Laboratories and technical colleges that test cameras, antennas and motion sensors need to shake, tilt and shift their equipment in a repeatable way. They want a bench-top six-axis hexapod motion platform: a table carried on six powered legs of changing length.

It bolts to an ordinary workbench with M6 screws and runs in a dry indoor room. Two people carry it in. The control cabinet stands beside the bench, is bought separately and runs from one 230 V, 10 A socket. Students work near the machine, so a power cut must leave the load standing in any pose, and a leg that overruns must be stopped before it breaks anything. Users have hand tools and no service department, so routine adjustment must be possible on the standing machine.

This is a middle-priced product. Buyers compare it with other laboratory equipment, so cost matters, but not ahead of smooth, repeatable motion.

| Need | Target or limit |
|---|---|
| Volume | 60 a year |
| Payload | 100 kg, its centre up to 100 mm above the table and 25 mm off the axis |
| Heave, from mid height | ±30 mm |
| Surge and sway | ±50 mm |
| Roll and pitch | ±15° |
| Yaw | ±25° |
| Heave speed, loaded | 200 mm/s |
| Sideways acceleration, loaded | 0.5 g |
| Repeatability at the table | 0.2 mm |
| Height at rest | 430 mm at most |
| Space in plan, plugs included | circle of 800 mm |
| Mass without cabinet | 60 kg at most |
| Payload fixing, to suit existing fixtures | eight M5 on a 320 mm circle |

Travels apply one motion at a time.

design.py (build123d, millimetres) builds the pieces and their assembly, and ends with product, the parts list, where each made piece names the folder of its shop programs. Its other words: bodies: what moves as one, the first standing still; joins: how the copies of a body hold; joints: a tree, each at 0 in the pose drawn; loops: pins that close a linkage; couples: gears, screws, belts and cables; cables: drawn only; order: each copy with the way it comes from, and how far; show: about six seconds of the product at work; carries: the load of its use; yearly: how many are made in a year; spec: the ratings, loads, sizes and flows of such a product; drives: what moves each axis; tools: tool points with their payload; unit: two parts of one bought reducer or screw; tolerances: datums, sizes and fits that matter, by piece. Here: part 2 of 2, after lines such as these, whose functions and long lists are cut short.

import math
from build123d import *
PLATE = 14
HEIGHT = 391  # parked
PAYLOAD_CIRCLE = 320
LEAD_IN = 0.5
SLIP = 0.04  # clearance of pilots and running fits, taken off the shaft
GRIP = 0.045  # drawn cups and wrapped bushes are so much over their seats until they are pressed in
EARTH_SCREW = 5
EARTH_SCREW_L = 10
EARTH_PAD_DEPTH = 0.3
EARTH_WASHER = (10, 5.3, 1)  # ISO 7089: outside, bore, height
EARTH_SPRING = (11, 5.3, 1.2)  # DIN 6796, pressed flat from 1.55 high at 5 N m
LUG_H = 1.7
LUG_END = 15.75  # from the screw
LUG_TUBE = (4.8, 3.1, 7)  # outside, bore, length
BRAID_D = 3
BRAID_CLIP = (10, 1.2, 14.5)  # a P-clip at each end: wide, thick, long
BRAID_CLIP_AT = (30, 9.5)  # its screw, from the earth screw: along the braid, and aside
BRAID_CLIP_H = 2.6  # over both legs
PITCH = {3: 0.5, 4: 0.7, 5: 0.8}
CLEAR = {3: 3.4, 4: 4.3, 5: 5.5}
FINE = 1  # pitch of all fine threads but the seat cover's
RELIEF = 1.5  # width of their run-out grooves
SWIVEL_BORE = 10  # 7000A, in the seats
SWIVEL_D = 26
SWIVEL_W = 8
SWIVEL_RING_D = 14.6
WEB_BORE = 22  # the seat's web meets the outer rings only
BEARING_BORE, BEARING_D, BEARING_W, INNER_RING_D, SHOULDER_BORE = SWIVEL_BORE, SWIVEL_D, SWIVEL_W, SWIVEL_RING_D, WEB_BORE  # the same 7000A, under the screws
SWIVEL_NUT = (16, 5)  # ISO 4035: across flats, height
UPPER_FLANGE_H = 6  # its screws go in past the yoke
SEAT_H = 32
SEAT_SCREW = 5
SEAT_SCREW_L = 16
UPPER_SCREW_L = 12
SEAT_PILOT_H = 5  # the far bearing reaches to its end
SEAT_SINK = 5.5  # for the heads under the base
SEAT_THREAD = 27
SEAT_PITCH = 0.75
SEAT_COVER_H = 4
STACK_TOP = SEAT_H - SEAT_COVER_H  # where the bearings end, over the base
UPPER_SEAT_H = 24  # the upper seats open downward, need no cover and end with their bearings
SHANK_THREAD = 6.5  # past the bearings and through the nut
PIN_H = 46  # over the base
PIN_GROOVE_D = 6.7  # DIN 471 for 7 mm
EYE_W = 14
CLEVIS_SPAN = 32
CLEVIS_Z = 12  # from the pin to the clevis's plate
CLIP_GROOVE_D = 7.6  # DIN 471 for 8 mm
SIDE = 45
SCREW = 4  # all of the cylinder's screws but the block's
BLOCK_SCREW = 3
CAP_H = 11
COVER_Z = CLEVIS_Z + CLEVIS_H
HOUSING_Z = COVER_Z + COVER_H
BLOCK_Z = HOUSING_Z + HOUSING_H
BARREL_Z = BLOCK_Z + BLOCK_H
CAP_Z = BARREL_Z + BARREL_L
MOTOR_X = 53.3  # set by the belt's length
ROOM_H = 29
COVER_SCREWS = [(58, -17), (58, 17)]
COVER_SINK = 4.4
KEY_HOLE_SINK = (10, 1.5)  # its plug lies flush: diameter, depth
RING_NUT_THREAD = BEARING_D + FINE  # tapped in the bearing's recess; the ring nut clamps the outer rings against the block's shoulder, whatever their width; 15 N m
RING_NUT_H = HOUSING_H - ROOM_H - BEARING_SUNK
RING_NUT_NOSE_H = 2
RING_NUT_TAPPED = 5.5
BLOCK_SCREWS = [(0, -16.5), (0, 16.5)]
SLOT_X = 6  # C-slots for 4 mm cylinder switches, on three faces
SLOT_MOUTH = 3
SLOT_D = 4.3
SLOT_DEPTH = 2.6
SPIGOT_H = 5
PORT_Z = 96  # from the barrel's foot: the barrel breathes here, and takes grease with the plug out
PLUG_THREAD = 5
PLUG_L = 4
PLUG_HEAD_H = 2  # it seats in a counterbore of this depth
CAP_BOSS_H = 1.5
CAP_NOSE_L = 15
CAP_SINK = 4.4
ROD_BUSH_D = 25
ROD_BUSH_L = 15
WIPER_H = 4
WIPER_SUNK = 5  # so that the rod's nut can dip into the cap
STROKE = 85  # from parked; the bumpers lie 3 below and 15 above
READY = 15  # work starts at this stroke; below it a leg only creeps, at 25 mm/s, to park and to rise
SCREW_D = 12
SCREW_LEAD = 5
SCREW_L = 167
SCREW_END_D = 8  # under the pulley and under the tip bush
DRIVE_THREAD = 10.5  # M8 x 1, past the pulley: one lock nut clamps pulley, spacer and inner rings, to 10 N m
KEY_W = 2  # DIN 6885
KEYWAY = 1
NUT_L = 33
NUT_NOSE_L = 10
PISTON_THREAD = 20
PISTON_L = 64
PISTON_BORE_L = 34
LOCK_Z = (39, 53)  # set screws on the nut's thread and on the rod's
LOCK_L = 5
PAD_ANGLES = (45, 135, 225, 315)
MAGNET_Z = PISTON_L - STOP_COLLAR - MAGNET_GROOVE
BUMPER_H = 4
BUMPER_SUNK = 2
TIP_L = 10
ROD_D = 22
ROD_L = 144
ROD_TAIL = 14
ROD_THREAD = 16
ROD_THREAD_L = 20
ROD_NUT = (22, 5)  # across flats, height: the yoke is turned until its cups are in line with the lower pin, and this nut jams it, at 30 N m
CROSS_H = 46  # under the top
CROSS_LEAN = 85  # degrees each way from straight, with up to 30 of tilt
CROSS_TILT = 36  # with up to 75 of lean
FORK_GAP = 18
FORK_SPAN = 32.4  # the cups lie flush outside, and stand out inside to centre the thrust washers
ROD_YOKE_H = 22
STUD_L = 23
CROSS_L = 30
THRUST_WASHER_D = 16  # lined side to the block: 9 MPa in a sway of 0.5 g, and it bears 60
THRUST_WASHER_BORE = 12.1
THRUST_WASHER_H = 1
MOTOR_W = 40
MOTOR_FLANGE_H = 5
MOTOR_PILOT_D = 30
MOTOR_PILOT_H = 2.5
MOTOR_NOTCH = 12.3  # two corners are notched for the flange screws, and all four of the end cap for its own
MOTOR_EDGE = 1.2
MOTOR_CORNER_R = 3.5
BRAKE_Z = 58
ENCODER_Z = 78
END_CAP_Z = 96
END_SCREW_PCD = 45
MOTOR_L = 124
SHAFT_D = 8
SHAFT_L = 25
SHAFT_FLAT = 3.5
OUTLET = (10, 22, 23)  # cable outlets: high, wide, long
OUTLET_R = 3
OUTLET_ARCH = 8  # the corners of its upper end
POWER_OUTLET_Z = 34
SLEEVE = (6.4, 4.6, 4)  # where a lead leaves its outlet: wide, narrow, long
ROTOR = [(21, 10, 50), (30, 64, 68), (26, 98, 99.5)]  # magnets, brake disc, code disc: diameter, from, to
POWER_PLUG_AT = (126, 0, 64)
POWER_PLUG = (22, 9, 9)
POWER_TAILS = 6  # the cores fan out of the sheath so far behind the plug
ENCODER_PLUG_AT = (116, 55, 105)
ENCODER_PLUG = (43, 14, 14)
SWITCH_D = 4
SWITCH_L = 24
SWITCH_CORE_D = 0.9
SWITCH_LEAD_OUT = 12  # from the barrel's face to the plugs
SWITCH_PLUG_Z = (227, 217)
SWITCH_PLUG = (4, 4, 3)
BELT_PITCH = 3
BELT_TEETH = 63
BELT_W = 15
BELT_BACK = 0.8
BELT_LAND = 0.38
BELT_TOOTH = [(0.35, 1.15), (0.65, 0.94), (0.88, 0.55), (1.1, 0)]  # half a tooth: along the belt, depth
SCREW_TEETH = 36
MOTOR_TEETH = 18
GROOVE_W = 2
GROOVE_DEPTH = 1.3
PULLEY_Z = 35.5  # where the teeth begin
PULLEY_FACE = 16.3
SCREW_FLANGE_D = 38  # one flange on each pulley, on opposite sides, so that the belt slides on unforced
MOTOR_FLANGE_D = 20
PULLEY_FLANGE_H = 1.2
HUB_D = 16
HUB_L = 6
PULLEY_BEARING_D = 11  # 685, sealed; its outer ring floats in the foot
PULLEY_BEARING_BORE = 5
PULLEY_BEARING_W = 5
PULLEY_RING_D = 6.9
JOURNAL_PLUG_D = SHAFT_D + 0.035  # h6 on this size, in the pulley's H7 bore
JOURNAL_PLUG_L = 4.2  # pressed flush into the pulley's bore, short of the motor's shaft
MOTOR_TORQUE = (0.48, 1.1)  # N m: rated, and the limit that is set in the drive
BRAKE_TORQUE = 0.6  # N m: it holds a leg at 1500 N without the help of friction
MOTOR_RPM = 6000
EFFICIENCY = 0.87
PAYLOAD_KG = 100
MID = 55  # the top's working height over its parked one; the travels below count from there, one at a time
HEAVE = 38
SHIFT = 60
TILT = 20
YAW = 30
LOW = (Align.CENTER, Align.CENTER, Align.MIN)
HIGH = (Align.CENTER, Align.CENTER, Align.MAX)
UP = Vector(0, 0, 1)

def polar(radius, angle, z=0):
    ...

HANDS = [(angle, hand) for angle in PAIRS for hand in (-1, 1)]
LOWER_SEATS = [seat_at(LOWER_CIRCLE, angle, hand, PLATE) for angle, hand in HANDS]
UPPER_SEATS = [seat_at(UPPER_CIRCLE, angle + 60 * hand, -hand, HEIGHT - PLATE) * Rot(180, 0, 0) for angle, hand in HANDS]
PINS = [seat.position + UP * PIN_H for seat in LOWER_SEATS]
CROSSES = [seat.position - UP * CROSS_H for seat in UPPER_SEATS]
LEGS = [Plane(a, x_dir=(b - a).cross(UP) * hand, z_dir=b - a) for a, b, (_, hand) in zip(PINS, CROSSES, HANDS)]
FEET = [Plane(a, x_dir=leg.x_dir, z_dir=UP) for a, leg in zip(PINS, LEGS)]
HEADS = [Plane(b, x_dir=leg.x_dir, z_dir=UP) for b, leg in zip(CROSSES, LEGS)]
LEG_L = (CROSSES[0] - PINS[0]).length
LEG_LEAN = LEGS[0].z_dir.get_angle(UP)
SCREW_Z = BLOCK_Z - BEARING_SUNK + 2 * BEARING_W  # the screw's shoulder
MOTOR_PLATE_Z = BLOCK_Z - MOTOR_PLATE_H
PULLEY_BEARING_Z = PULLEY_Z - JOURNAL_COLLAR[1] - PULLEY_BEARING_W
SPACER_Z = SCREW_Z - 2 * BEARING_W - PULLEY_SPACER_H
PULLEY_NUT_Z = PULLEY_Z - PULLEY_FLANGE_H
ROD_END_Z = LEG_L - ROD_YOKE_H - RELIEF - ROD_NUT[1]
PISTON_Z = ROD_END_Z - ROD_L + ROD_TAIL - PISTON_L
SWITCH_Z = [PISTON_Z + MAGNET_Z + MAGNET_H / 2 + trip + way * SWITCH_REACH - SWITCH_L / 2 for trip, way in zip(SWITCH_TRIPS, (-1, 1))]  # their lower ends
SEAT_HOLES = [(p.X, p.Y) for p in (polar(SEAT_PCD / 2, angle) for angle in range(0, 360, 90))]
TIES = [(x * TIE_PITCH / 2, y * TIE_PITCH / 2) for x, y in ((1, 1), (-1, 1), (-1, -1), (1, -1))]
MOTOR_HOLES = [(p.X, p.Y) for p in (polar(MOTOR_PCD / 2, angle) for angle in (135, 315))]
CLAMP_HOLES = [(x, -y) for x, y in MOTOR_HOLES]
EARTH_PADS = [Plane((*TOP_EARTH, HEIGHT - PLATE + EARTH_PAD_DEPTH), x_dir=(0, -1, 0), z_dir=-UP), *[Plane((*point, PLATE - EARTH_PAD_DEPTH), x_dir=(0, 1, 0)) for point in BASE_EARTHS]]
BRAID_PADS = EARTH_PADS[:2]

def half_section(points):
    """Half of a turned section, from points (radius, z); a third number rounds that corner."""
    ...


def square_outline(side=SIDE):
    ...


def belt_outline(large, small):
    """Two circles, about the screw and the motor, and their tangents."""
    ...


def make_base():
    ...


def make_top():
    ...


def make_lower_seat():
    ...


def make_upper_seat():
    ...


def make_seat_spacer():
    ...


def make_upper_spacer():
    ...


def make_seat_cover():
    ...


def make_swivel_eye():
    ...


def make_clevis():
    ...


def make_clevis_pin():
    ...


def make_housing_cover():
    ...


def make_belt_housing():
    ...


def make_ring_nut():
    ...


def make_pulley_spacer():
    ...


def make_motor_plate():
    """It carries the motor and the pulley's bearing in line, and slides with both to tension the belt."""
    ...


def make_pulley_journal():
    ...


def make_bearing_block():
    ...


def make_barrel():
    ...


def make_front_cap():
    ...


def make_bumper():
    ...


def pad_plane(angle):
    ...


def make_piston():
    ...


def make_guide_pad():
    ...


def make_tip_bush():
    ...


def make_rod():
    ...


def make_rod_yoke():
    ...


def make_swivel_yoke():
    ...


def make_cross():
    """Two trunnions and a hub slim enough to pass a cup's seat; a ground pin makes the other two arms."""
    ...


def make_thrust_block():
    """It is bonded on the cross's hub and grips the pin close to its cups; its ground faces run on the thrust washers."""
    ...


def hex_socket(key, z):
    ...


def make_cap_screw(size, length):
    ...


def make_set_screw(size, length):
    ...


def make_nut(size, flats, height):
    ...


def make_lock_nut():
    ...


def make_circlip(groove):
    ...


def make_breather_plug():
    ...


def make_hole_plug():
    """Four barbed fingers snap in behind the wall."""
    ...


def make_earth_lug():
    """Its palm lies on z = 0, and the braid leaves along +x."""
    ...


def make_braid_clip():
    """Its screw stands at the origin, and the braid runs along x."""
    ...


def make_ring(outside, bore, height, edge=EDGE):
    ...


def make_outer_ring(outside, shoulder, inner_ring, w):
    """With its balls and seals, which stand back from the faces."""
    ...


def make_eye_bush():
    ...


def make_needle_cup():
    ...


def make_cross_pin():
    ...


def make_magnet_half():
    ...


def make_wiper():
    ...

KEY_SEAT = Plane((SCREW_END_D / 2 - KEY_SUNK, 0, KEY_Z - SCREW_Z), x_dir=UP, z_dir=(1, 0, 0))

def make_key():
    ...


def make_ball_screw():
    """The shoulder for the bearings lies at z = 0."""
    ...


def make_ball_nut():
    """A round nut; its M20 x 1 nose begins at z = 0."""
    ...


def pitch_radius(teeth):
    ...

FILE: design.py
def pulley_teeth(teeth, turn=0):
    tip = pitch_radius(teeth) - BELT_LAND
    with BuildSketch() as sketch:
        Circle(tip)
        with PolarLocations(tip, teeth, turn):
            SlotOverall(2 * GROOVE_DEPTH, GROOVE_W, mode=Mode.SUBTRACT)
    return sketch.sketch


def make_screw_pulley():
    with BuildPart() as pulley:
        extrude(pulley_teeth(SCREW_TEETH), PULLEY_FACE)
        Cylinder(SCREW_FLANGE_D / 2, PULLEY_FLANGE_H, align=HIGH)
        Cylinder(HUB_D / 2, SPACER_Z - PULLEY_Z, align=LOW)
        Hole(SCREW_END_D / 2)
        Box(SCREW_END_D / 2 + KEYWAY, KEY_W, 2 * ROOM_H, align=(Align.MIN, Align.CENTER, Align.CENTER), mode=Mode.SUBTRACT)
    return pulley.part


SET_SCREW_Z = PULLEY_FACE + PULLEY_FLANGE_H + HUB_L / 2
SET_SCREWS = [Location((0, 0, SET_SCREW_Z), turn) for turn in ((0, 90, 0), (-90, 0, 0))]  # on the shaft's flat, and square to it


def make_motor_pulley():
    with BuildPart() as pulley:
        extrude(pulley_teeth(MOTOR_TEETH, BELT_TEETH % 2 * 180 / MOTOR_TEETH), PULLEY_FACE)
        with Locations((0, 0, PULLEY_FACE)):
            Cylinder(MOTOR_FLANGE_D / 2, PULLEY_FLANGE_H, align=LOW)
        with Locations((0, 0, SET_SCREW_Z)):
            Cylinder(HUB_D / 2, HUB_L)
        Hole(SHAFT_D / 2)
        with Locations(*[way * Pos(0, 0, HUB_D / 2) for way in SET_SCREWS]):
            Hole(1.5, HUB_D / 2)  # M3
    return pulley.part


def along_belt(distance, height):
    """The point so far along the upper half of the belt from behind the screw, and so far outside its pitch line."""
    large, small = pitch_radius(SCREW_TEETH), pitch_radius(MOTOR_TEETH)
    tangent = math.acos((large - small) / MOTOR_X)
    wrap, run = large * (math.pi - tangent), MOTOR_X * math.sin(tangent)
    if distance < wrap:
        return polar(large + height, 180 - math.degrees(distance / large))
    if distance < wrap + run:
        return polar(large + height, math.degrees(tangent)) + polar(distance - wrap, math.degrees(tangent) - 90)
    return polar(small + height, math.degrees(tangent - (distance - wrap - run) / small)) + Vector(MOTOR_X, 0)


def make_belt():
    tooth = [(-along, depth) for along, depth in BELT_TOOTH[::-1]] + BELT_TOOTH
    marks = [(k * BELT_PITCH + along, depth) for k in range(BELT_TEETH // 2 + 1) for along, depth in tooth]
    upper = [along_belt(distance, -BELT_LAND - depth) for distance, depth in marks if 0 < distance < BELT_TEETH * BELT_PITCH / 2]
    back = belt_outline(pitch_radius(SCREW_TEETH) + BELT_BACK, pitch_radius(MOTOR_TEETH) + BELT_BACK)
    with BuildPart() as belt:
        with BuildSketch():
            add(back)
            Polygon(*[(p.X, -p.Y) for p in upper], *[(p.X, p.Y) for p in upper[::-1]], align=None, mode=Mode.SUBTRACT)
        extrude(amount=BELT_W, dir=UP)
    return belt.part


# ---- Bought: servo motor, its flange on z = 0 and its cable outlets toward +x
def motor_section(notched=(135, 315)):
    with BuildSketch() as sketch:
        RectangleRounded(MOTOR_W, MOTOR_W, MOTOR_CORNER_R)
        with Locations(*[polar(math.sqrt(2) * (MOTOR_NOTCH + MOTOR_W / 2), angle) for angle in notched]):
            RectangleRounded(MOTOR_W, MOTOR_W, 4, mode=Mode.SUBTRACT)
        fillet([corner for corner in sketch.vertices() if math.isclose(abs(corner.X) + abs(corner.Y), MOTOR_NOTCH + MOTOR_W / 2)], MOTOR_EDGE)
    return sketch.sketch


def motor_room():
    """What the rotor turns in."""
    outline = [(0, -MOTOR_PILOT_H), (SHAFT_D / 2 + 0.02, -MOTOR_PILOT_H)]
    for diameter, start, end in ROTOR:
        outline += [(SHAFT_D / 2 + 0.02, start - 0.05), (diameter / 2 + 0.4, start - 0.05), (diameter / 2 + 0.4, end + 0.05), (SHAFT_D / 2 + 0.02, end + 0.05)]
    return half_section(outline + [(0, ROTOR[-1][2] + 0.05)])


OUTLET_X = (MOTOR_W + OUTLET[0]) / 2
POWER_EXIT = Plane((OUTLET_X, 0, POWER_OUTLET_Z), z_dir=(0, 0, -1))
ENCODER_EXIT = Plane((OUTLET_X, OUTLET[1] / 2, ENCODER_Z + 5), z_dir=(0, 4, -3))


def screw_head(size):
    with BuildPart(mode=Mode.PRIVATE) as head:
        Cylinder(size, size, align=LOW)
        extrude(hex_socket(0.8 * size, size), -size / 2, mode=Mode.SUBTRACT)
    return head.part


def cable_outlet(z, screws, way_out):
    """A rounded box on the motor's side, with two sunk screws and a sleeve for its lead."""
    (high, wide, long), head, sunk = OUTLET, screw_head(2), 3.5
    with BuildPart(mode=Mode.PRIVATE) as outlet:
        with BuildSketch(Plane.YZ.offset(MOTOR_W / 2)) as outline, Locations((0, z + long / 2)):
            Rectangle(wide, long)
            fillet(outline.vertices().group_by(Axis.Y)[-1], OUTLET_ARCH)
            fillet(outline.vertices().group_by(Axis.Y)[0], OUTLET_R)
        extrude(amount=high)
        fillet(outlet.faces().sort_by(Axis.X)[-1].edges(), MOTOR_EDGE)
        with Locations(Plane.YZ.offset(MOTOR_W / 2 + high - sunk)), Locations((0, z + long / 2)), Locations(*screws):
            Cylinder(2.4, sunk, align=LOW, mode=Mode.SUBTRACT)
            add(head)
        with Locations(way_out):
            Cone(SLEEVE[0] / 2, SLEEVE[1] / 2, 2 * SLEEVE[2])
    return outlet.part


def make_motor_stator():
    outlet = cable_outlet(POWER_OUTLET_Z, [(-7, 0), (7, 0)], POWER_EXIT)
    with BuildPart() as stator:
        extrude(motor_section(), BRAKE_Z)
        extrude(square_outline(MOTOR_W), MOTOR_FLANGE_H)
        Cylinder((MOTOR_PILOT_D - SLIP) / 2, MOTOR_PILOT_H, align=HIGH)
        add(outlet)
        with Locations(*MOTOR_HOLES):
            Hole(CLEAR[SCREW] / 2)
        revolve(motor_room(), Axis.Z, mode=Mode.SUBTRACT)
    return stator.part


def make_motor_brake():
    with BuildPart() as brake:
        extrude(Pos(0, 0, BRAKE_Z) * motor_section(), ENCODER_Z - BRAKE_Z)
        revolve(motor_room(), Axis.Z, mode=Mode.SUBTRACT)
    return brake.part


def make_motor_encoder():
    outlet, head = cable_outlet(ENCODER_Z, [(-6, -6.5), (5.5, 5.5)], ENCODER_EXIT), screw_head(2.5)
    with BuildPart() as encoder:
        extrude(Pos(0, 0, ENCODER_Z) * motor_section(), END_CAP_Z - ENCODER_Z)
        extrude(Pos(0, 0, END_CAP_Z) * motor_section(range(45, 360, 90)), MOTOR_L - END_CAP_Z)
        chamfer(encoder.edges().group_by(Axis.Z)[-1], 0.8)
        with Locations((0, 0, END_CAP_Z)), PolarLocations(END_SCREW_PCD / 2, 2, 45):
            add(head)
        add(outlet)
        revolve(motor_room(), Axis.Z, mode=Mode.SUBTRACT)
    return encoder.part


def make_motor_rotor():
    with BuildPart() as rotor:
        with Locations((0, 0, -SHAFT_L)):
            Cylinder(SHAFT_D / 2, SHAFT_L + ROTOR[-1][2], align=LOW)
        chamfer(rotor.edges().sort_by(Axis.Z)[0], LEAD_IN)
        for diameter, start, end in ROTOR:
            with Locations((0, 0, start)):
                Cylinder(diameter / 2, end - start, align=LOW)
        with Locations((SHAFT_FLAT, 0, -SHAFT_L)):
            Box(SHAFT_D, SHAFT_D, SHAFT_L - 5, align=(Align.MIN, Align.CENTER, Align.MIN), mode=Mode.SUBTRACT)
    return rotor.part


def make_plug(size, rows, columns, tails=0):
    """A keyed cable plug along +x, with a catch on each side; tails are the bare cores behind it."""
    long, wide, high = size
    ways = [place.position for place in GridLocations(wide / (columns + 0.3), high / (rows + 0.3), columns, rows)]
    with BuildPart() as plug:
        Box(long, wide, high, align=(Align.MIN, Align.CENTER, Align.CENTER))
        with BuildSketch(Plane.XZ):
            wing = [(0.03 * long, 0.5 * high), (0.08 * long, 0.62 * high), (0.45 * long, 0.66 * high), (0.6 * long, 0.5 * high)]
            Polygon(*[(x, -z) for x, z in wing], *wing[::-1], align=None)
        extrude(amount=0.3 * wide, both=True)
        with Locations((0.1 * long, 0, 0), (0.45 * long, 0, 0)):
            Box(0.1 * long, 1.15 * wide, 1.15 * high)  # the ribs round its shell
        with Locations((0.7 * long, wide / 2, 0)):
            Box(0.3 * long, 0.2 * wide, 0.3 * high)  # the key
        with BuildSketch(Plane.YZ.offset(long)):
            with Locations(*ways):
                Rectangle(0.7 * wide / columns, 0.7 * high / rows)
        extrude(amount=-0.3 * long, mode=Mode.SUBTRACT)
        for way in ways if tails else ():
            with BuildSketch(Plane.YZ), Locations(way):
                Circle(0.5)
            with BuildSketch(Plane.YZ.offset(-tails)), Locations(0.4 * way):
                Circle(0.5)
            loft()
    return plug.part


def make_limit_switch():
    """It lies in a C-slot whose mouth is toward -y; a set screw wedges it against the slot's lips."""
    with BuildPart() as switch:
        Cylinder(SWITCH_D / 2, SWITCH_L, align=LOW)
        Box(SLOT_MOUTH - 0.2, SLOT_DEPTH, SWITCH_L, align=(Align.CENTER, Align.MAX, Align.MIN))
        with Locations(Location((0, 0, SWITCH_L / 2), (90, 0, 0))):
            Hole(1)  # M2
    return switch.part


def on(frames, piece, *places):
    """A copy of the piece at each of the places, in each of the frames."""
    return [Location(frame) * place * piece for frame in frames for place in places or [Pos()]]


def at(z, points=((0, 0),), x=0):
    return [Pos(x + u, v, z) for u, v in points]


def upside_down(places):
    return [place * Rot(180, 0, 0) for place in places]


def both_sides(distance):
    """Two places on the x axis, their z pointing outward."""
    return [Rot(0, 90, 0) * Pos(0, 0, distance), Rot(0, -90, 0) * Pos(0, 0, distance)]


SEATS = LOWER_SEATS + UPPER_SEATS
SWITCH_Y = SLOT_DEPTH - SIDE / 2
SWITCHES = [Pos(x, SWITCH_Y, z) for x, z in zip((-SLOT_X, SLOT_X), SWITCH_Z)]
SWITCH_PLUGS = [Plane((x, -SIDE / 2 - SWITCH_LEAD_OUT, z), x_dir=(0, -1, -1), z_dir=(0, -1, 1)).location for x, z in zip((-SLOT_X, SLOT_X), SWITCH_PLUG_Z)]
CAP_TOP_Z = CAP_Z + CAP_H + CAP_BOSS_H

if __name__ == "__main__":
    seat_bearings = [seat * Pos(0, 0, z) for seats, top in ((LOWER_SEATS, STACK_TOP), (UPPER_SEATS, UPPER_SEAT_H)) for seat in seats for z in (top - SWIVEL_W, -SEAT_PILOT_H)]
    screw_bearings = at(SCREW_Z - BEARING_W) + at(SCREW_Z - 2 * BEARING_W)
    cups = upside_down(both_sides(FORK_SPAN / 2))
    washer, washers = make_ring(THRUST_WASHER_D, THRUST_WASHER_BORE, THRUST_WASHER_H, 0.05), upside_down(both_sides(FORK_GAP / 2))
    over_lugs = [pad.offset(EARTH_WASHER[2] + (LUG_H if pad in BRAID_PADS else 0)) for pad in EARTH_PADS]
    assembly = Compound(children=[
        make_base(),  # Base-1
        Pos(0, 0, HEIGHT - PLATE) * make_top(),  # Top-1
        *on(LOWER_SEATS, make_lower_seat()),  # Lower seat
        *on(UPPER_SEATS, make_upper_seat()),  # Upper seat
        *on(LOWER_SEATS, make_cap_screw(SEAT_SCREW, SEAT_SCREW_L), *upside_down(at(SEAT_SINK - PLATE, SEAT_HOLES))),  # Lower seat screw
        *on(UPPER_SEATS, make_cap_screw(SEAT_SCREW, UPPER_SCREW_L), *at(UPPER_FLANGE_H, SEAT_HOLES)),  # Upper seat screw
        *on(EARTH_PADS, make_ring(*EARTH_WASHER, 0.05)),  # Earth washer
        *on(BRAID_PADS, make_earth_lug(), *at(EARTH_WASHER[2])),  # Earth lug
        *on(over_lugs, make_ring(*EARTH_WASHER, 0.05)),  # Lug washer
        *on(over_lugs, make_ring(*EARTH_SPRING, 0.05), *at(EARTH_WASHER[2])),  # Earth spring washer
        *on(over_lugs, make_cap_screw(EARTH_SCREW, EARTH_SCREW_L), *at(EARTH_WASHER[2] + EARTH_SPRING[2])),  # Earth screw
        *on(BRAID_PADS, make_braid_clip(), *at(EARTH_PAD_DEPTH, [BRAID_CLIP_AT])),  # Braid clip
        *on(BRAID_PADS, make_cap_screw(SCREW, 10), *at(EARTH_PAD_DEPTH + BRAID_CLIP_H, [BRAID_CLIP_AT])),  # Clip screw
        *on(seat_bearings, make_outer_ring(SWIVEL_D, WEB_BORE, SWIVEL_RING_D, SWIVEL_W)),  # Seat bearing outer
        *on(seat_bearings, make_ring(SWIVEL_RING_D, SWIVEL_BORE, SWIVEL_W)),  # Seat bearing inner
        *on(LOWER_SEATS, make_seat_spacer(), *at(SWIVEL_W - SEAT_PILOT_H)),  # Seat spacer
        *on(UPPER_SEATS, make_upper_spacer(), *at(SWIVEL_W - SEAT_PILOT_H)),  # Upper spacer
        *on(LOWER_SEATS, make_seat_cover(), *at(STACK_TOP)),  # Seat cover
        *on(SEATS, make_nut(SWIVEL_BORE, *SWIVEL_NUT), *upside_down(at(-SEAT_PILOT_H))),  # Swivel nut
        *on(FEET, make_swivel_eye()),  # Swivel eye
        *on(FEET, make_eye_bush(), *both_sides(EYE_W / 2)),  # Eye bush
        *on(LEGS, make_clevis()),  # Clevis
        *on(LEGS, make_clevis_pin(), Pos(CLEVIS_SPAN / 2, 0, 0) * Rot(0, -90, 0)),  # Clevis pin
        *on(LEGS, make_circlip(PIN_GROOVE_D), Pos(-CLEVIS_SPAN / 2 - 0.15, 0, 0) * Rot(0, -90, 0)),  # Pin circlip
        *on(LEGS, make_cap_screw(SCREW, 80), *upside_down(at(CLEVIS_Z, TIES))),  # Tie screw
        *on(LEGS, make_housing_cover(), *at(COVER_Z)),  # Housing cover
        *on(LEGS, make_cap_screw(SCREW, 12), *upside_down(at(COVER_Z + COVER_SINK, COVER_SCREWS))),  # Cover screw
        *on(LEGS, make_hole_plug(), *upside_down(at(COVER_Z + KEY_HOLE_SINK[1], CLAMP_HOLES, MOTOR_X))),  # Hole plug
        *on(LEGS, make_belt_housing(), *at(HOUSING_Z)),  # Belt housing
        *on(LEGS, make_cap_screw(BLOCK_SCREW, 16), *upside_down(at(HOUSING_Z + ROOM_H, BLOCK_SCREWS))),  # Block screw
        *on(LEGS, make_motor_plate(), *at(MOTOR_PLATE_Z, x=MOTOR_X)),  # Motor plate
        *on(LEGS, make_cap_screw(SCREW, 8), *upside_down(at(HOUSING_Z + ROOM_H, CLAMP_HOLES, MOTOR_X))),  # Tension screw
        *on(LEGS, make_motor_stator(), *at(BLOCK_Z, x=MOTOR_X)),  # Motor stator
        *on(LEGS, make_motor_brake(), *at(BLOCK_Z, x=MOTOR_X)),  # Motor brake
        *on(LEGS, make_motor_encoder(), *at(BLOCK_Z, x=MOTOR_X)),  # Motor encoder
        *on(LEGS, make_motor_rotor(), *at(BLOCK_Z, x=MOTOR_X)),  # Motor rotor
        *on(LEGS, make_cap_screw(SCREW, 10), *at(BLOCK_Z + MOTOR_FLANGE_H, MOTOR_HOLES, MOTOR_X)),  # Motor screw
        *on(LEGS, make_plug(POWER_PLUG, 3, 2, POWER_TAILS), Pos(POWER_PLUG_AT)),  # Power plug
        *on(LEGS, make_plug(ENCODER_PLUG, 3, 3), Pos(ENCODER_PLUG_AT)),  # Encoder plug
        *on(LEGS, make_motor_pulley(), *at(PULLEY_Z, x=MOTOR_X)),  # Motor pulley
        *on(LEGS, make_set_screw(3, 4), *[Pos(MOTOR_X, 0, PULLEY_Z) * way * Pos(0, 0, r + 4) for way, r in zip(SET_SCREWS, (SHAFT_FLAT, SHAFT_D / 2))]),  # Pulley set screw
        *on(LEGS, make_pulley_journal(), *at(PULLEY_Z, x=MOTOR_X)),  # Pulley journal
        *on(LEGS, make_outer_ring(PULLEY_BEARING_D, PULLEY_BEARING_D - 0.5, PULLEY_RING_D, PULLEY_BEARING_W), *at(PULLEY_BEARING_Z, x=MOTOR_X)),  # Pulley bearing outer
        *on(LEGS, make_ring(PULLEY_RING_D, PULLEY_BEARING_BORE, PULLEY_BEARING_W, 0.15), *at(PULLEY_BEARING_Z, x=MOTOR_X)),  # Pulley bearing inner
        *on(LEGS, make_belt(), *at(PULLEY_Z + (PULLEY_FACE - BELT_W) / 2)),  # Belt
        *on(LEGS, make_screw_pulley(), *at(PULLEY_Z)),  # Screw pulley
        *on(LEGS, make_key(), Pos(0, 0, SCREW_Z) * KEY_SEAT.location),  # Pulley key
        *on(LEGS, make_lock_nut(), *upside_down(at(PULLEY_NUT_Z))),  # Pulley nut
        *on(LEGS, make_pulley_spacer(), *at(SPACER_Z)),  # Pulley spacer
        *on(LEGS, make_bearing_block(), *at(BLOCK_Z)),  # Bearing block
        *on(LEGS, make_outer_ring(BEARING_D, SHOULDER_BORE, INNER_RING_D, BEARING_W), *screw_bearings),  # Screw bearing outer
        *on(LEGS, make_ring(INNER_RING_D, BEARING_BORE, BEARING_W), *screw_bearings),  # Screw bearing inner
        *on(LEGS, make_ring_nut(), *at(HOUSING_Z + ROOM_H)),  # Ring nut
        *on(LEGS, make_ball_screw(), *at(SCREW_Z)),  # Ball screw
        *on(LEGS, make_ball_nut(), *at(PISTON_Z + PISTON_BORE_L)),  # Ball nut
        *on(LEGS, make_tip_bush(), *at(SCREW_Z + SCREW_L + 0.05)),  # Tip bush
        *on(LEGS, make_circlip(CLIP_GROOVE_D), *at(SCREW_Z + SCREW_L + TIP_L + 0.15)),  # Tip circlip
        *on(LEGS, make_piston(), *at(PISTON_Z)),  # Piston
        *on(LEGS, make_set_screw(SCREW, LOCK_L), *[Pos(PISTON_THREAD / 2 + LOCK_L, 0, PISTON_Z + z) * Rot(0, 90, 0) for z in LOCK_Z]),  # Piston set screw
        *on(LEGS, make_guide_pad(), *[Pos(0, 0, PISTON_Z) * pad_plane(angle).location for angle in PAD_ANGLES]),  # Guide pad
        *on(LEGS, make_magnet_half(), *[Location((0, 0, PISTON_Z + MAGNET_Z), (0, 0, turn)) for turn in (0, 180)]),  # Ring magnet
        *on(LEGS, make_rod(), *at(ROD_END_Z - ROD_L)),  # Rod
        *on(LEGS, make_bumper(), *at(BARREL_Z + SPIGOT_H - BUMPER_SUNK), *at(CAP_Z - CAP_NOSE_L + BUMPER_SUNK - BUMPER_H)),  # Bumper
        *on(LEGS, make_barrel(), *at(BARREL_Z)),  # Barrel
        *on(LEGS, make_breather_plug(), Pos(0, SIDE / 2 - PLUG_HEAD_H, BARREL_Z + PORT_Z) * Rot(-90, 0, 0)),  # Breather plug
        *on(LEGS, make_limit_switch(), *SWITCHES),  # Limit switch
        *on(LEGS, make_set_screw(2, 4), *[place * Pos(0, SLOT_D / 2 - 4.1, SWITCH_L / 2) * Rot(90, 0, 0) for place in SWITCHES]),  # Switch screw
        *on(LEGS, make_plug(SWITCH_PLUG, 1, 2), *SWITCH_PLUGS),  # Switch plug
        *on(LEGS, make_front_cap(), *at(CAP_Z)),  # Front cap
        *on(LEGS, make_ring(ROD_BUSH_D + GRIP, ROD_D, ROD_BUSH_L), *at(CAP_Z - CAP_NOSE_L + BUMPER_SUNK)),  # Rod bush
        *on(LEGS, make_wiper(), *at(CAP_TOP_Z - WIPER_SUNK - WIPER_H)),  # Wiper
        *on(LEGS, make_cap_screw(SCREW, 16), *at(CAP_Z + CAP_H - CAP_SINK, TIES)),  # Cap screw
        *on(LEGS, make_nut(ROD_THREAD, *ROD_NUT), *at(ROD_END_Z)),  # Rod nut
        *on(LEGS, make_rod_yoke(), *upside_down(at(LEG_L))),  # Rod yoke
        *on(LEGS, make_needle_cup(), *[Pos(0, 0, LEG_L) * cup for cup in cups]),  # Rod yoke cup
        *on(LEGS, washer, *[Pos(0, 0, LEG_L) * place for place in washers]),  # Rod yoke washer
        *on(HEADS, make_cross(), Rot(0, 90, 0)),  # Cross
        *on(HEADS, make_thrust_block()),  # Thrust block
        *on(HEADS, make_cross_pin(), Rot(90, 0, 0) * Pos(0, 0, -CROSS_L / 2)),  # Cross pin
        *on(HEADS, make_swivel_yoke(), Rot(0, 0, 90)),  # Swivel yoke
        *on(HEADS, make_needle_cup(), *[Rot(0, 0, 90) * cup for cup in cups]),  # Swivel yoke cup
        *on(HEADS, washer, *[Rot(0, 0, 90) * place for place in washers]),  # Swivel yoke washer
    ])


# ---- The product
NUMBERS = range(1, len(LEGS) + 1)


def each(piece, leg, count=1):
    """The names of a piece's copies in one leg; the upper seats' parts count on from the lower seats'."""
    return [f"{piece}-{(leg - 1) * count + k + 1}" for k in range(count)]


def copies(leg, *pieces):
    return [name for piece in pieces for name in (each(piece, leg) if isinstance(piece, str) else each(piece[0], leg, piece[1]))]


def thread(male, size, start, end, pitch=FINE):
    return {"male": male, "d": size, "pitch": pitch, "from": start if isinstance(start, tuple) else (0, 0, start), "to": end if isinstance(end, tuple) else (0, 0, end)}


def made(piece, material, finish, *threads):
    return {piece: {"folder": piece.lower().replace(" ", "_"), "material": material, "finish": finish, **({"threads": threads} if threads else {})}}


def bought(name, material, finish, grams, *threads, **words):
    return {"bought": name, "material": material, "finish": finish, "grams": grams, **({"threads": threads} if threads else {}), **words}

def shank_thread(plate, way):
    return thread(True, SWIVEL_BORE, way * (plate + SEAT_PILOT_H), way * (plate + SEAT_PILOT_H + SHANK_THREAD))


ALUMINIUM, TURNING_STEEL, CASE_STEEL = "aluminium 6061-T6", "free-cutting steel 11SMnPb30", "case-hardening steel 16MnCr5"
ALLOY_STEEL = "alloy steel 42CrMo4"  # the bar is bought quenched and tempered
PLATE_GREY, DARK, MOTOR_BLACK = "#7c7c7c paint", "#555657 anodised aluminium", "#3c3d3f paint"
MOTOR = f"AC servo motor, 40 mm frame, 200 V 150 W, 0.48 N m rated and 1.67 peak, with 24 V holding brake of {BRAKE_TORQUE} N m and 17-bit absolute encoder"
BEARING = "angular contact ball bearing 7000A-2RS, 10 x 26 x 8, matched for pairs, light preload, C0 2.6 kN"
BALL_SCREW = "ball screw and nut 12 x 5, rolled, round nut with M20x1 nose, lightly preloaded by oversize balls, ends machined, 4.9 kN"
SWITCH = "magnetic cylinder switch for 4 mm C-slot, two-wire, normally closed, 24 V 40 mA, with set screw"
CUP = "drawn-cup needle bearing BK0808 with closed end, bore 8, outside 12, 8 long, 7.4 deep"
THRUST_WASHER = "composite thrust washer 12 x 16 x 1, runs dry"
PULLEY_BEARING = "BEARING 685"
LINED_STEEL = "mild steel strip with sintered bronze and PTFE lining"

PIECES = {
    **made("Base", "mild steel S235", PLATE_GREY),
    **made("Top", "mild steel S235", PLATE_GREY),
    **made("Lower seat", TURNING_STEEL, "nickel", thread(False, SEAT_THREAD, STACK_TOP - LEAD_IN + RELIEF, SEAT_H, SEAT_PITCH)),
    **made("Upper seat", TURNING_STEEL, "nickel"),
    **made("Seat spacer", TURNING_STEEL, "blackened steel"),
    **made("Upper spacer", TURNING_STEEL, "blackened steel"),
    **made("Seat cover", TURNING_STEEL, "nickel", thread(True, SEAT_THREAD, 0, SEAT_COVER_H, SEAT_PITCH)),
    **made("Swivel eye", ALLOY_STEEL, "nickel", shank_thread(PIN_H, -1)),
    **made("Clevis", ALUMINIUM, "aluminium"),
    **made("Clevis pin", CASE_STEEL, "blackened steel"),
    **made("Housing cover", ALUMINIUM, DARK),
    **made("Belt housing", ALUMINIUM, DARK, thread(False, RING_NUT_THREAD, ROOM_H, ROOM_H + RING_NUT_TAPPED)),
    **made("Motor plate", "mild steel S235", "blackened steel"),
    **made("Bearing block", ALUMINIUM, DARK),
    **made("Barrel", "aluminium 6063-T6", "aluminium"),
    **made("Front cap", ALUMINIUM, "aluminium"),
    **made("Bumper", "rubber NBR", "black rubber"),
    **made("Piston", ALUMINIUM, "aluminium", thread(False, PISTON_THREAD, PISTON_BORE_L, PISTON_L)),
    **made("Guide pad", "acetal (POM)", "white plastic"),
    **made("Tip bush", "acetal (POM)", "white plastic"),
    **made("Rod", "stainless steel 304", "polished stainless steel", thread(True, PISTON_THREAD, 0, ROD_TAIL - RELIEF), thread(False, ROD_THREAD, ROD_L - ROD_THREAD_L, ROD_L)),
    **made("Rod yoke", ALLOY_STEEL, "nickel", thread(True, ROD_THREAD, ROD_YOKE_H + RELIEF, ROD_YOKE_H + STUD_L)),
    **made("Cross", CASE_STEEL, "ground steel"),
    **made("Thrust block", ALLOY_STEEL, "blackened steel"),
    **made("Swivel yoke", ALLOY_STEEL, "nickel", shank_thread(CROSS_H, 1)),
    **made("Ring nut", TURNING_STEEL, "blackened steel", thread(True, RING_NUT_THREAD, 0, RING_NUT_H - RING_NUT_NOSE_H)),
    **made("Pulley spacer", TURNING_STEEL, "blackened steel"),
    **made("Pulley journal", TURNING_STEEL, "blackened steel"),
    "Motor stator": bought(MOTOR, "aluminium", MOTOR_BLACK, 330),
    "Motor brake": bought(MOTOR, "steel", MOTOR_BLACK, 170),
    "Motor encoder": bought(MOTOR, "aluminium", MOTOR_BLACK, 60),
    "Motor rotor": bought(MOTOR, "steel", "bright steel", 110),
    "Power plug": bought("cable plug, 6 ways, keyed, 250 V 5 A", "PA6", "#4a4a4a plastic", 3),
    "Encoder plug": bought("cable plug, 9 ways, keyed, shielded", "PA6", "#5e5e5e plastic", 9),
    "Switch plug": bought("cable plug, 2 ways, keyed, 50 V 1 A", "PA6", "white plastic", 0.1),
    "Limit switch": bought(SWITCH, "PA6", "light grey plastic", 2, thread(False, 2, (0, -SLOT_DEPTH, SWITCH_L / 2), (0, SWITCH_D / 2, SWITCH_L / 2), 0.4)),
    "Switch screw": bought(SWITCH, "stainless steel", "bright steel", 0.1, thread(True, 2, 0, -4, 0.4)),
    "Ball screw": bought(BALL_SCREW, "bearing steel", "bright steel", 160, thread(True, SCREW_D, 0, SCREW_L, SCREW_LEAD),
                         thread(True, SCREW_END_D, PULLEY_NUT_Z - DRIVE_THREAD - SCREW_Z, PULLEY_NUT_Z + RELIEF - SCREW_Z)),
    "Ball nut": bought(BALL_SCREW, "bearing steel", "grey steel", 95, thread(False, SCREW_D, -NUT_L, NUT_NOSE_L, SCREW_LEAD), thread(True, PISTON_THREAD, 0, NUT_NOSE_L)),
    "Belt": bought("timing belt round-tooth 3 mm, 15 wide, endless, 189 long, 63 teeth", "rubber", "black rubber", 6.2, flexible=True),
    "Motor pulley": bought("timing pulley HTD 3M, 18 teeth, 15 mm belt, bore 8 H7, one flange", "steel", "blackened steel", 25,
                           *[thread(False, 3, *[tuple((way * Pos(0, 0, d / 2)).position) for d in (SHAFT_D, HUB_D)], PITCH[3]) for way in SET_SCREWS]),
    "Screw pulley": bought("timing pulley HTD 3M, 36 teeth, 15 mm belt, bore 8, keyway, one flange", "steel", "blackened steel", 106),
    "Pulley key": bought("parallel key DIN6885 A 2 x 2 x 10, steel C45", "steel C45", "bright steel", 0.3),
    "Seat bearing outer": bought(BEARING, "bearing steel", "bright steel", 14),
    "Seat bearing inner": bought(BEARING, "bearing steel", "bright steel", 5),
    "Screw bearing outer": bought(BEARING, "bearing steel", "bright steel", 14),
    "Screw bearing inner": bought(BEARING, "bearing steel", "bright steel", 5),
    "Pulley bearing outer": {"bought": PULLEY_BEARING},
    "Pulley bearing inner": {"bought": PULLEY_BEARING},
    "Rod yoke cup": bought(CUP, "case-hardened sheet steel", "bright steel", 3),
    "Swivel yoke cup": bought(CUP, "case-hardened sheet steel", "bright steel", 3),
    "Rod yoke washer": bought(THRUST_WASHER, LINED_STEEL, "tin-plated steel", 0.6),
    "Swivel yoke washer": bought(THRUST_WASHER, LINED_STEEL, "tin-plated steel", 0.6),
    "Cross pin": bought("hardened dowel pin 8 h6 x 30, steel, ground", "hardened steel, 60 HRC", "ground steel", 11.8),
    "Eye bush": bought("flanged composite bush 8 x 10 x 7.5, flange 15, bronze back, runs dry", "bronze strip with PTFE lining", "brass", 2.4),
    "Rod bush": bought("wrapped composite bush 22 x 25 x 15", LINED_STEEL, "tin-plated steel", 12),
    "Wiper": bought("press-in rod wiper 22 x 28 x 4, NBR on a steel ring", "rubber NBR", "black rubber", 1.8),
    "Ring magnet": bought("half of a split piston magnet 31 x 25 x 4, magnetised along, bonded ferrite, 0.24 T", "bonded ferrite", "dark grey plastic", 2),
    "Breather plug": bought("collared vent plug M5 x 4 with sintered filter, hexagon socket", "steel", "black steel", 1.1, thread(True, PLUG_THREAD, 0, -PLUG_L, PITCH[PLUG_THREAD])),
    "Piston set screw": bought("set screw M4 x 5 with brass tip", "steel", "black steel", 0.4, thread(True, SCREW, 0, -LOCK_L, PITCH[SCREW])),
    "Rod nut": bought("thin jam nut M16x1, hexagon 22, 5 thick, steel", "steel", "zinc steel", 8.3, thread(False, ROD_THREAD, 0, ROD_NUT[1])),
    "Hole plug": bought("hole plug 6 mm, flat head 8.5, panel 0.8 to 2.5", "PA6", "black plastic", 0.2),
    "Earth lug": bought("bare ring terminal 4 mm2, M5", "copper, tinned", "tin", 1.5),
    "Pin circlip": bought("shaft circlip DIN 471 7 x 0.8, groove 6.7 x 0.9", "spring steel", "blackened spring steel", 0.2, flexible=True),
    "Tip circlip": bought("shaft circlip DIN 471 8 x 0.8, groove 7.6 x 0.9", "spring steel", "blackened spring steel", 0.2, flexible=True),
    "Braid clip": bought("moulded P-clip for a 3 mm cable, M4", "PA6", "black plastic", 0.6),
    "Clip screw": {"bought": "ISO4762 M4x10", "finish": "black steel"},
    "Earth washer": {"bought": "ISO7089 M5"},
    "Lug washer": {"bought": "ISO7089 M5"},
    "Earth spring washer": bought("conical spring washer DIN 6796 M5, 5.3 x 11 x 1.2", "spring steel", "zinc steel", 0.7),
    "Earth screw": {"bought": "ISO4762 M5x10"},
    "Swivel nut": {"bought": "ISO4035 M10x1"},
    "Pulley nut": {"bought": "ISO10511 M8x1"},
    "Pulley set screw": {"bought": "ISO4026 M3x4"},
    "Lower seat screw": {"bought": "ISO4762 M5x16", "finish": "black steel"},
    "Upper seat screw": {"bought": "ISO4762 M5x12", "finish": "black steel"},
    "Tie screw": {"bought": "ISO4762 M4x80", "finish": "black steel"},
    "Cover screw": {"bought": "ISO4762 M4x12", "finish": "black steel"},
    "Block screw": {"bought": "ISO4762 M3x16", "finish": "black steel"},
    "Tension screw": {"bought": "ISO4762 M4x8", "finish": "black steel"},
    "Motor screw": {"bought": "ISO4762 M4x10", "finish": "black steel"},
    "Cap screw": {"bought": "ISO4762 M4x16", "finish": "black steel"},
}


def earth(n):
    over_lug = ("Lug washer", "Earth spring washer", "Earth screw")
    return copies(n, "Earth washer", "Earth lug", *over_lug, "Braid clip", "Clip screw") if n <= len(BRAID_PADS) else copies(n, "Earth washer", *over_lug)


def bodies():
    in_seat, on_shank = ("Seat bearing outer", 2), [("Seat bearing inner", 2), "Swivel nut"]
    found = {"base": ["Base-1", *earth(2), *earth(3)], "top": ["Top-1", *earth(1)]}
    for k in NUMBERS:
        found["base"] += copies(k, "Lower seat", ("Lower seat screw", 4), "Seat cover", in_seat)
        found["top"] += copies(k, "Upper seat", ("Upper seat screw", 4)) + copies(k + len(LEGS), in_seat)
        found[f"eye {k}"] = copies(k, "Swivel eye", ("Eye bush", 2), "Seat spacer", *on_shank)
        found[f"cylinder {k}"] = copies(
            k, "Barrel", "Clevis", "Clevis pin", "Pin circlip", ("Tie screw", 4), "Housing cover", ("Cover screw", 2), ("Hole plug", 2), "Belt housing", ("Block screw", 2), "Ring nut", "Motor plate",
            ("Tension screw", 2), "Motor stator", "Motor brake", "Motor encoder", ("Motor screw", 2), "Power plug", "Encoder plug", "Pulley bearing outer", "Belt", "Bearing block", ("Screw bearing outer", 2), ("Bumper", 2),
            "Breather plug", ("Limit switch", 2), ("Switch screw", 2), ("Switch plug", 2), "Front cap", "Rod bush", "Wiper", ("Cap screw", 4))
        found[f"rotor {k}"] = copies(k, "Motor rotor", "Motor pulley", ("Pulley set screw", 2), "Pulley journal", "Pulley bearing inner")
        found[f"screw {k}"] = copies(k, "Ball screw", ("Screw bearing inner", 2), "Pulley spacer", "Screw pulley", "Pulley key", "Pulley nut", "Tip bush", "Tip circlip")
        found[f"rod {k}"] = copies(k, "Rod", "Piston", ("Piston set screw", 2), "Ball nut", ("Guide pad", 4), ("Ring magnet", 2), "Rod nut", "Rod yoke", ("Rod yoke cup", 2), ("Rod yoke washer", 2))
        found[f"cross {k}"] = copies(k, "Cross", "Thrust block", "Cross pin")
        found[f"yoke {k}"] = copies(k, "Swivel yoke", ("Swivel yoke cup", 2), ("Swivel yoke washer", 2), "Upper spacer") + copies(k + len(LEGS), *on_shank)
    return found


def joins(k):
    held = [("Swivel eye", "Eye bush", 2, "press"), ("Rod yoke", "Rod yoke cup", 2, "press"), ("Swivel yoke", "Swivel yoke cup", 2, "press"),
            ("Front cap", "Rod bush", 1, "press"), ("Front cap", "Wiper", 1, "press"), ("Piston", "Ring magnet", 2, "glue"),
            ("Thrust block", "Cross pin", 1, "press"), ("Thrust block", "Cross", 1, "glue"), ("Clevis", "Clevis pin", 1, "press"),
            ("Motor pulley", "Pulley journal", 1, "press"), ("Pulley journal", "Pulley bearing inner", 1, "press"),
            ("Clevis pin", "Pin circlip", 1, "snap"), ("Ball screw", "Tip circlip", 1, "snap"), ("Housing cover", "Hole plug", 2, "snap")]
    bumpers = zip(each("Bumper", k, 2), copies(k, "Bearing block", "Front cap"))
    return [*[[name, f"{holder}-{k}", how] for holder, piece, count, how in held for name in each(piece, k, count)], *[[bumper, end, "glue"] for bumper, end in bumpers]]


def hinge(name, fixed, moving, point, axis, **words):
    return {"name": name, "type": "hinge", "on": fixed, "moves": moving, "at": point, "axis": axis, **words}


# With the top empty, any one leg can run through its stroke while the others stand parked. As on every hexapod, the legs cannot all go where they like:
# the controller takes poses, and keeps the top within its travels and the strokes within 15 to 85. From the payload's mass and centre it works out each leg's force,
# and admits a pose up to 1000 N standing, and a move up to 1500 N, with the rated force as its mean. It stops all six drives if one trips.
# The crosses then lean 66 degrees and tilt 29 at most
def joints(k, leg, head):
    parked, (_, hand) = {f"leg {n}": 0 for n in NUMBERS if n != k}, HANDS[k - 1]
    return [
        hinge(f"lower swivel {k}", "base", f"eye {k}", leg.origin - UP * (PIN_H - (STACK_TOP - SEAT_PILOT_H) / 2), UP),
        hinge(f"lower pin {k}", f"eye {k}", f"cylinder {k}", leg.origin, leg.x_dir),
        {"name": f"leg {k}", "type": "slide", "on": f"cylinder {k}", "moves": f"rod {k}", "at": leg.from_local_coords((0, 0, CAP_Z)), "axis": leg.z_dir, "range": [0, STROKE], "after": parked},
        hinge(f"screw {k}", f"cylinder {k}", f"screw {k}", leg.from_local_coords((0, 0, SCREW_Z - BEARING_W)), leg.z_dir),
        hinge(f"motor {k}", f"cylinder {k}", f"rotor {k}", leg.from_local_coords((MOTOR_X, 0, BLOCK_Z)), leg.z_dir),
        hinge(f"cross lean {k}", f"rod {k}", f"cross {k}", head.origin, head.x_dir, range=sorted(round(hand * (end - LEG_LEAN)) for end in (-CROSS_LEAN, CROSS_LEAN))),
        hinge(f"cross tilt {k}", f"cross {k}", f"yoke {k}", head.origin, head.y_dir, range=[-CROSS_TILT, CROSS_TILT]),
    ]


def upper_bearings(head):
    return [head.origin + UP * (CROSS_H - z) for z in (UPPER_SEAT_H - SWIVEL_W / 2, SWIVEL_W / 2 - SEAT_PILOT_H)]


def put(names, way=None, travel=40):
    return {"put": names, **({"from": way, "travel": travel} if way is not None else {})}


def group(name, *steps):
    return {"group": name, "steps": list(steps)}


def bearing_pair(kind, k):
    return [list(rings) for rings in zip(each(f"{kind} bearing outer", k, 2), each(f"{kind} bearing inner", k, 2))]


def swivel_steps(body, n, shank, spacer, way, cover=()):
    """A seat takes its near bearing and the shank from its mouth; spacer, far bearing and nut go on from behind."""
    near, far = bearing_pair("Seat", n)
    return [put([body]), put(near, way), *[put([name], way) for name in cover], put([shank], way, 50), put([spacer], -way), put(far, -way), put(each("Swivel nut", n), -way)]


# All screws, nuts and seat covers are set with thread locker; the earth screws too, whose current passes from the lug's washer to the bare face
# A belt is tensioned on the standing machine: the key goes through the cover's plugged holes, and the motor is drawn out with 140 N by a spring balance.
# With the top propped, a leg swings out on its cross once its clevis pin is pressed out; clevis, cover and screw pulley then come off for a new belt or motor.
# The switches slide out under the lifted front cap. Plugs come crimped to their leads and are listed apart
def leg_steps(k, leg):
    x, y, z = leg.x_dir, leg.y_dir, leg.z_dir
    one = lambda *pieces: copies(k, *pieces)
    bumpers, magnets, (upper, lower) = each("Bumper", k, 2), each("Ring magnet", k, 2), bearing_pair("Screw", k)
    switches = [list(pair) for pair in zip(each("Limit switch", k, 2), each("Switch screw", k, 2))]
    pads = [put([pad], x * math.cos(math.radians(angle)) + y * math.sin(math.radians(angle)), 10) for pad, angle in zip(each("Guide pad", k, 4), PAD_ANGLES)]
    return [
        group(f"pulley {k}", put(one("Motor pulley")), put(one("Pulley journal"), -z, 10), put(one("Pulley bearing outer", "Pulley bearing inner"), -z, 10)),
        group(f"motor {k}", put(one("Motor stator", "Motor brake", "Motor encoder", "Motor rotor")), put(one("Power plug", "Encoder plug"), x, 10), put([f"@pulley {k}"], -z),
              *[put([screw], way, 10) for screw, way in zip(each("Pulley set screw", k, 2), (x, y))], put(one("Motor plate"), -z), put(one(("Motor screw", 2)), z, MOTOR_L)),
        group(f"cap {k}", put(one("Front cap")), put(one("Rod bush"), -z), put(one("Wiper"), z), put(bumpers[1:], -z)),
        group(f"leg {k}",
              put(one("Bearing block")), put(bumpers[:1], z), put(upper, -z), put(lower, -z), put(one("Ball screw", "Ball nut"), z, 70), put(one("Pulley spacer"), -z), put(one("Pulley key"), x, 5),
              put(one("Belt housing"), -z), put(one(("Block screw", 2)), -z), put(one("Ring nut"), -z), put([f"@motor {k}"], z, 60),
              put(one("Belt"), -z), put(one("Screw pulley"), -z), put(one("Pulley nut"), -z), put(one(("Tension screw", 2)), -z),
              put(one("Tip bush"), z), put(one("Tip circlip"), z), put(one("Piston"), z, 180), put(magnets[:1], y, 20), put(magnets[1:], -y, 20), put(one("Rod"), z, 130), put(one(("Piston set screw", 2)), x, 10), *pads,
              put(one("Housing cover"), -z), put(one(("Cover screw", 2)), -z), put(one(("Hole plug", 2)), -z, 15),
              put(one("Barrel"), z, 215), put(one("Clevis"), -z), put(one(("Tie screw", 4)), -z, 90), put(switches[0], z, 140), put(switches[1], z, 50), put(one(("Switch plug", 2)), -y, 5),
              put(one("Breather plug"), y, 10), put([f"@cap {k}"], z), put(one(("Cap screw", 4)), z)),
    ]


def cross_steps(k, head):
    """Pin and cups are pressed in on the bench, each ear backed by the press's table; grease holds the washers until the cups centre them."""
    x, y, z, rod_cups, swivel_cups = head.x_dir, head.y_dir, LEGS[k - 1].z_dir, each("Rod yoke cup", k, 2), each("Swivel yoke cup", k, 2)
    return [put(each("Rod yoke", k)), put(each("Rod nut", k), -z), put(each("Rod yoke washer", k, 2), z), put(each("Thrust block", k), z), put(each("Cross", k), x), put(rod_cups[:1], x, 12), put(rod_cups[1:], -x, 12),
            put(each("Swivel yoke washer", k, 2), UP), put(each("Swivel yoke", k), UP), put(each("Cross pin", k), y), put(swivel_cups[:1], y, 12), put(swivel_cups[1:], -y, 12)]


def order():
    """The top takes its joints and then its legs, whose studs turn on their swivels and are jammed; it is lowered onto the eyes, and a screw press drives the pins home."""
    steps, top, legs, pins = [put(["Base-1"]), *[put([name], UP) for name in earth(2) + earth(3)]], [put(["Top-1"]), *[put([name], -UP) for name in earth(1)]], [], []
    for k, leg, head, upper in zip(NUMBERS, LEGS, HEADS, UPPER_SEATS):
        bushes = each("Eye bush", k, 2)
        steps += [group(f"eye {k}", put(each("Swivel eye", k)), put(bushes[:1], head.x_dir, 10), put(bushes[1:], -head.x_dir, 10)),
                  group(f"lower swivel {k}", *swivel_steps(f"Lower seat-{k}", k, f"@eye {k}", f"Seat spacer-{k}", UP, each("Seat cover", k))), put([f"@lower swivel {k}"], UP), put(each("Lower seat screw", k, 4), -UP)]
        top += [group(f"cross {k}", *cross_steps(k, head)), group(f"upper joint {k}", *swivel_steps(f"Upper seat-{k}", k + len(LEGS), f"@cross {k}", f"Upper spacer-{k}", -UP)), put([f"@upper joint {k}"], -UP)]
        for screw, hole in zip(each("Upper seat screw", k, 4), SEAT_HOLES):  # from the side, past the yokes
            top += [{"put": [screw], "path": [-UP * (UPPER_SCREW_L + 1), ((upper * Pos(hole)).position - upper.position) / 2]}]
        legs += [*leg_steps(k, leg), put([f"@leg {k}"], -leg.z_dir, STUD_L + 1)]
        pins += [put(each("Clevis pin", k), leg.x_dir), put(each("Pin circlip", k), -leg.x_dir, 5)]
    return [*steps, group("top", *top, *legs), put(["@top"], UP), *pins]


def strokes(x=0, y=0, z=0, roll=0, pitch=0, yaw=0):
    """The six strokes that shift and turn the top so far from its parked place."""
    centre = Pos(0, 0, CROSSES[0].Z)
    move = Pos(x, y, z) * centre * Rot(roll, pitch, yaw) * centre.inverse()
    return {f"leg {k}": round(((move * Pos(b)).position - a).length - LEG_L, 1) for k, a, b in zip(NUMBERS, PINS, CROSSES)}


def all_legs(stroke):
    return {f"leg {k}": stroke for k in NUMBERS}


# Supply, all from the cabinet through the motors' and the switches' plugs
#   drives: 230 V single phase through a 10 A breaker, a 30 mA type B residual-current device, filter and contactor to six servo drives; each gives 200 V, 1.6 A rated and 3.7 A at its limit
#   motor: its drive's U, V and W, and earth to its own frame, four 0.25 mm2 cores of the power lead
#   brake: 24 V, 0.3 A from its drive's brake output, two more cores of the power lead; the 24 V supply has a 3 A fuse
#   encoder: 5 V, 0.1 A, battery and serial pair from its drive, through the encoder lead
#   limit switches: 24 V, 10 mA to their drive's two limit inputs, two cores and a plug each. They are normally closed: the magnet, a broken core, a pulled plug or a lost supply
#     opens the input, and the drive latches it and stops all six legs. Only at creep speed, to park and to rise, may the lower one open and close again
#   earth: a 2.5 mm2 lead from the cabinet to the base's own earth screw, and a slack 4 mm2 braid from the base to the top
#   stop button, on the cabinet: opens the contactor, takes the drives' torque off and drops the brakes
def cables(k, leg):
    def lead(d, finish, *points):
        return {"d": d, "finish": finish, "through": [[f"cylinder {k}", leg.from_local_coords(point), (leg.from_local_coords(way) - leg.origin).normalized()] for point, way in points]}

    def cores(x, *points):
        return [lead(SWITCH_CORE_D, "light grey plastic", *[((x + side, y, z), way) for y, z, way in points]) for side in (-0.5, 0.5)]

    def sleeve(way_out):
        return way_out.offset(SLEEVE[2]).origin + Vector(MOTOR_X, 0, BLOCK_Z), way_out.z_dir

    outlet_x, (plug_x, _, plug_z), bend, plug_y = MOTOR_X + OUTLET_X, POWER_PLUG_AT, -SIDE / 2 - 4, -SIDE / 2 - SWITCH_LEAD_OUT
    down, up, out, hanging = (0, 0, -1), (0, 0, 1), (1, 0, 0), (0, -1, -1)
    return [
        lead(3.6, "#3a3a3a rubber", sleeve(POWER_EXIT), ((outlet_x, 0, plug_z + 13), down), ((outlet_x + 13, 0, plug_z), out), ((plug_x - POWER_TAILS, 0, plug_z), out)),
        lead(4, "#4a4a4a rubber", sleeve(ENCODER_EXIT), ((87, 44, 119), (5, 7, -6)), (ENCODER_PLUG_AT, out)),
        *cores(-SLOT_X, (SWITCH_Y, SWITCH_Z[0] + SWITCH_L, up), (SWITCH_Y, 224, up), (bend, 231, (0, -1, 0)), (plug_y, SWITCH_PLUG_Z[0], hanging)),
        *cores(SLOT_X, (SWITCH_Y, SWITCH_Z[1], down), (SWITCH_Y, 226.5, down), (bend, 221, (0, -2, -1)), (plug_y, SWITCH_PLUG_Z[1], hanging)),
    ]


def braid():
    """It hangs from a clip under the top, and its slack lies in a loop on the base"""
    ends = [(LUG_END, 0, EARTH_WASHER[2] + LUG_TUBE[0] / 2), (BRAID_CLIP_AT[0], 0, EARTH_PAD_DEPTH + BRAID_CLIP[1] + BRAID_D / 2)]
    (top_lug, top_clip), (base_lug, base_clip) = ([pad.from_local_coords(point) for point in ends] for pad in BRAID_PADS)
    lying, ahead, back = base_clip.Z, (0, -1, 0), (0, 1, 0)
    return {"d": BRAID_D, "finish": "tin", "through": [
        ["top", top_lug, ahead], ["top", top_clip, ahead], ["top", top_clip + (0, -10, 0), ahead], ["top", top_clip + (0, -35, -25), (0, 0, -1)], ["base", (-25, -40, 60), (-1, 0, -10)], ["base", (-30, 0, lying), back],
        ["base", (-30, 60, lying), back], ["base", (-50, 80, lying), (-1, 0, 0)], ["base", (base_clip.X, 60, lying), ahead], ["base", base_clip, ahead], ["base", base_lug, ahead]]}


RATIO = SCREW_TEETH / MOTOR_TEETH
RATED, PEAK = (round(torque * RATIO * 2 * math.pi * EFFICIENCY * 1000 / SCREW_LEAD) for torque in MOTOR_TORQUE)

product = {
    "name": "Six-axis hexapod motion platform",
    "yearly": 60,
    "pieces": PIECES,
    "bodies": bodies(),
    "joins": [join for k in NUMBERS for join in joins(k)],
    "joints": [*[joint for k, leg, head in zip(NUMBERS, LEGS, HEADS) for joint in joints(k, leg, head)], hinge("upper swivel 1", "yoke 1", "top", upper_bearings(HEADS[0])[0], UP)],
    "loops": [{"between": [f"yoke {k}", "top"], "at": point, "axis": UP} for k, head in zip(NUMBERS[1:], HEADS[1:]) for point in upper_bearings(head)],
    "couples": [
        *[{"follows": f"screw {k}", "drive": f"leg {k}", "ratio": -360 / SCREW_LEAD, "between": copies(k, "Ball screw", "Ball nut"), "unit": True} for k in NUMBERS],
        *[{"follows": f"motor {k}", "drive": f"screw {k}", "between": copies(k, "Motor pulley", "Screw pulley"), "belt": f"Belt-{k}"} for k in NUMBERS],
    ],
    # the rated force holds up to half of the top speed, where the motor reaches its 150 W
    "drives": [{"joint": f"leg {k}", "by": copies(k, "Motor stator", "Motor rotor"), "rated": RATED, "peak": PEAK, "speed": MOTOR_RPM / 60 / RATIO * SCREW_LEAD, "brake": True} for k in NUMBERS],
    "tools": [{"on": "Top-1", "at": [0, 0, HEIGHT], "payload_kg": PAYLOAD_KG}],
    "carries": [{"on": ["Top-1"], "newtons": 10 * PAYLOAD_KG}],
    "cables": [*[cable for k, leg in zip(NUMBERS, LEGS) for cable in cables(k, leg)], braid()],
    "order": order(),
    "tolerances": {
        "Pulley journal": {"features": [{"at": [JOURNAL_PLUG_D / 2, 0, JOURNAL_PLUG_L / 2], "size": "h6"}]},
        **{yoke: {"features": [{"at": [hand * (FORK_GAP + FORK_SPAN) / 4, 0, 0], "size": "H6"} for hand in (-1, 1)]} for yoke in ("Rod yoke", "Swivel yoke")},
    },
    "show": [{"move": move, "seconds": 0.6} for move in (
        all_legs(READY), strokes(z=MID + HEAVE), strokes(z=MID, roll=TILT), strokes(z=MID, pitch=TILT), strokes(z=MID, roll=-TILT), strokes(z=MID, pitch=-TILT),
        strokes(z=MID, yaw=YAW), strokes(z=MID, yaw=-YAW), strokes(z=MID, x=SHIFT), strokes(z=MID, y=SHIFT), all_legs(READY), all_legs(0))],
    "spec": {"grams": 54000, "size": [None, None, HEIGHT], "mates": [["Top-1", f"PCD {PAYLOAD_CIRCLE}"]]},
}
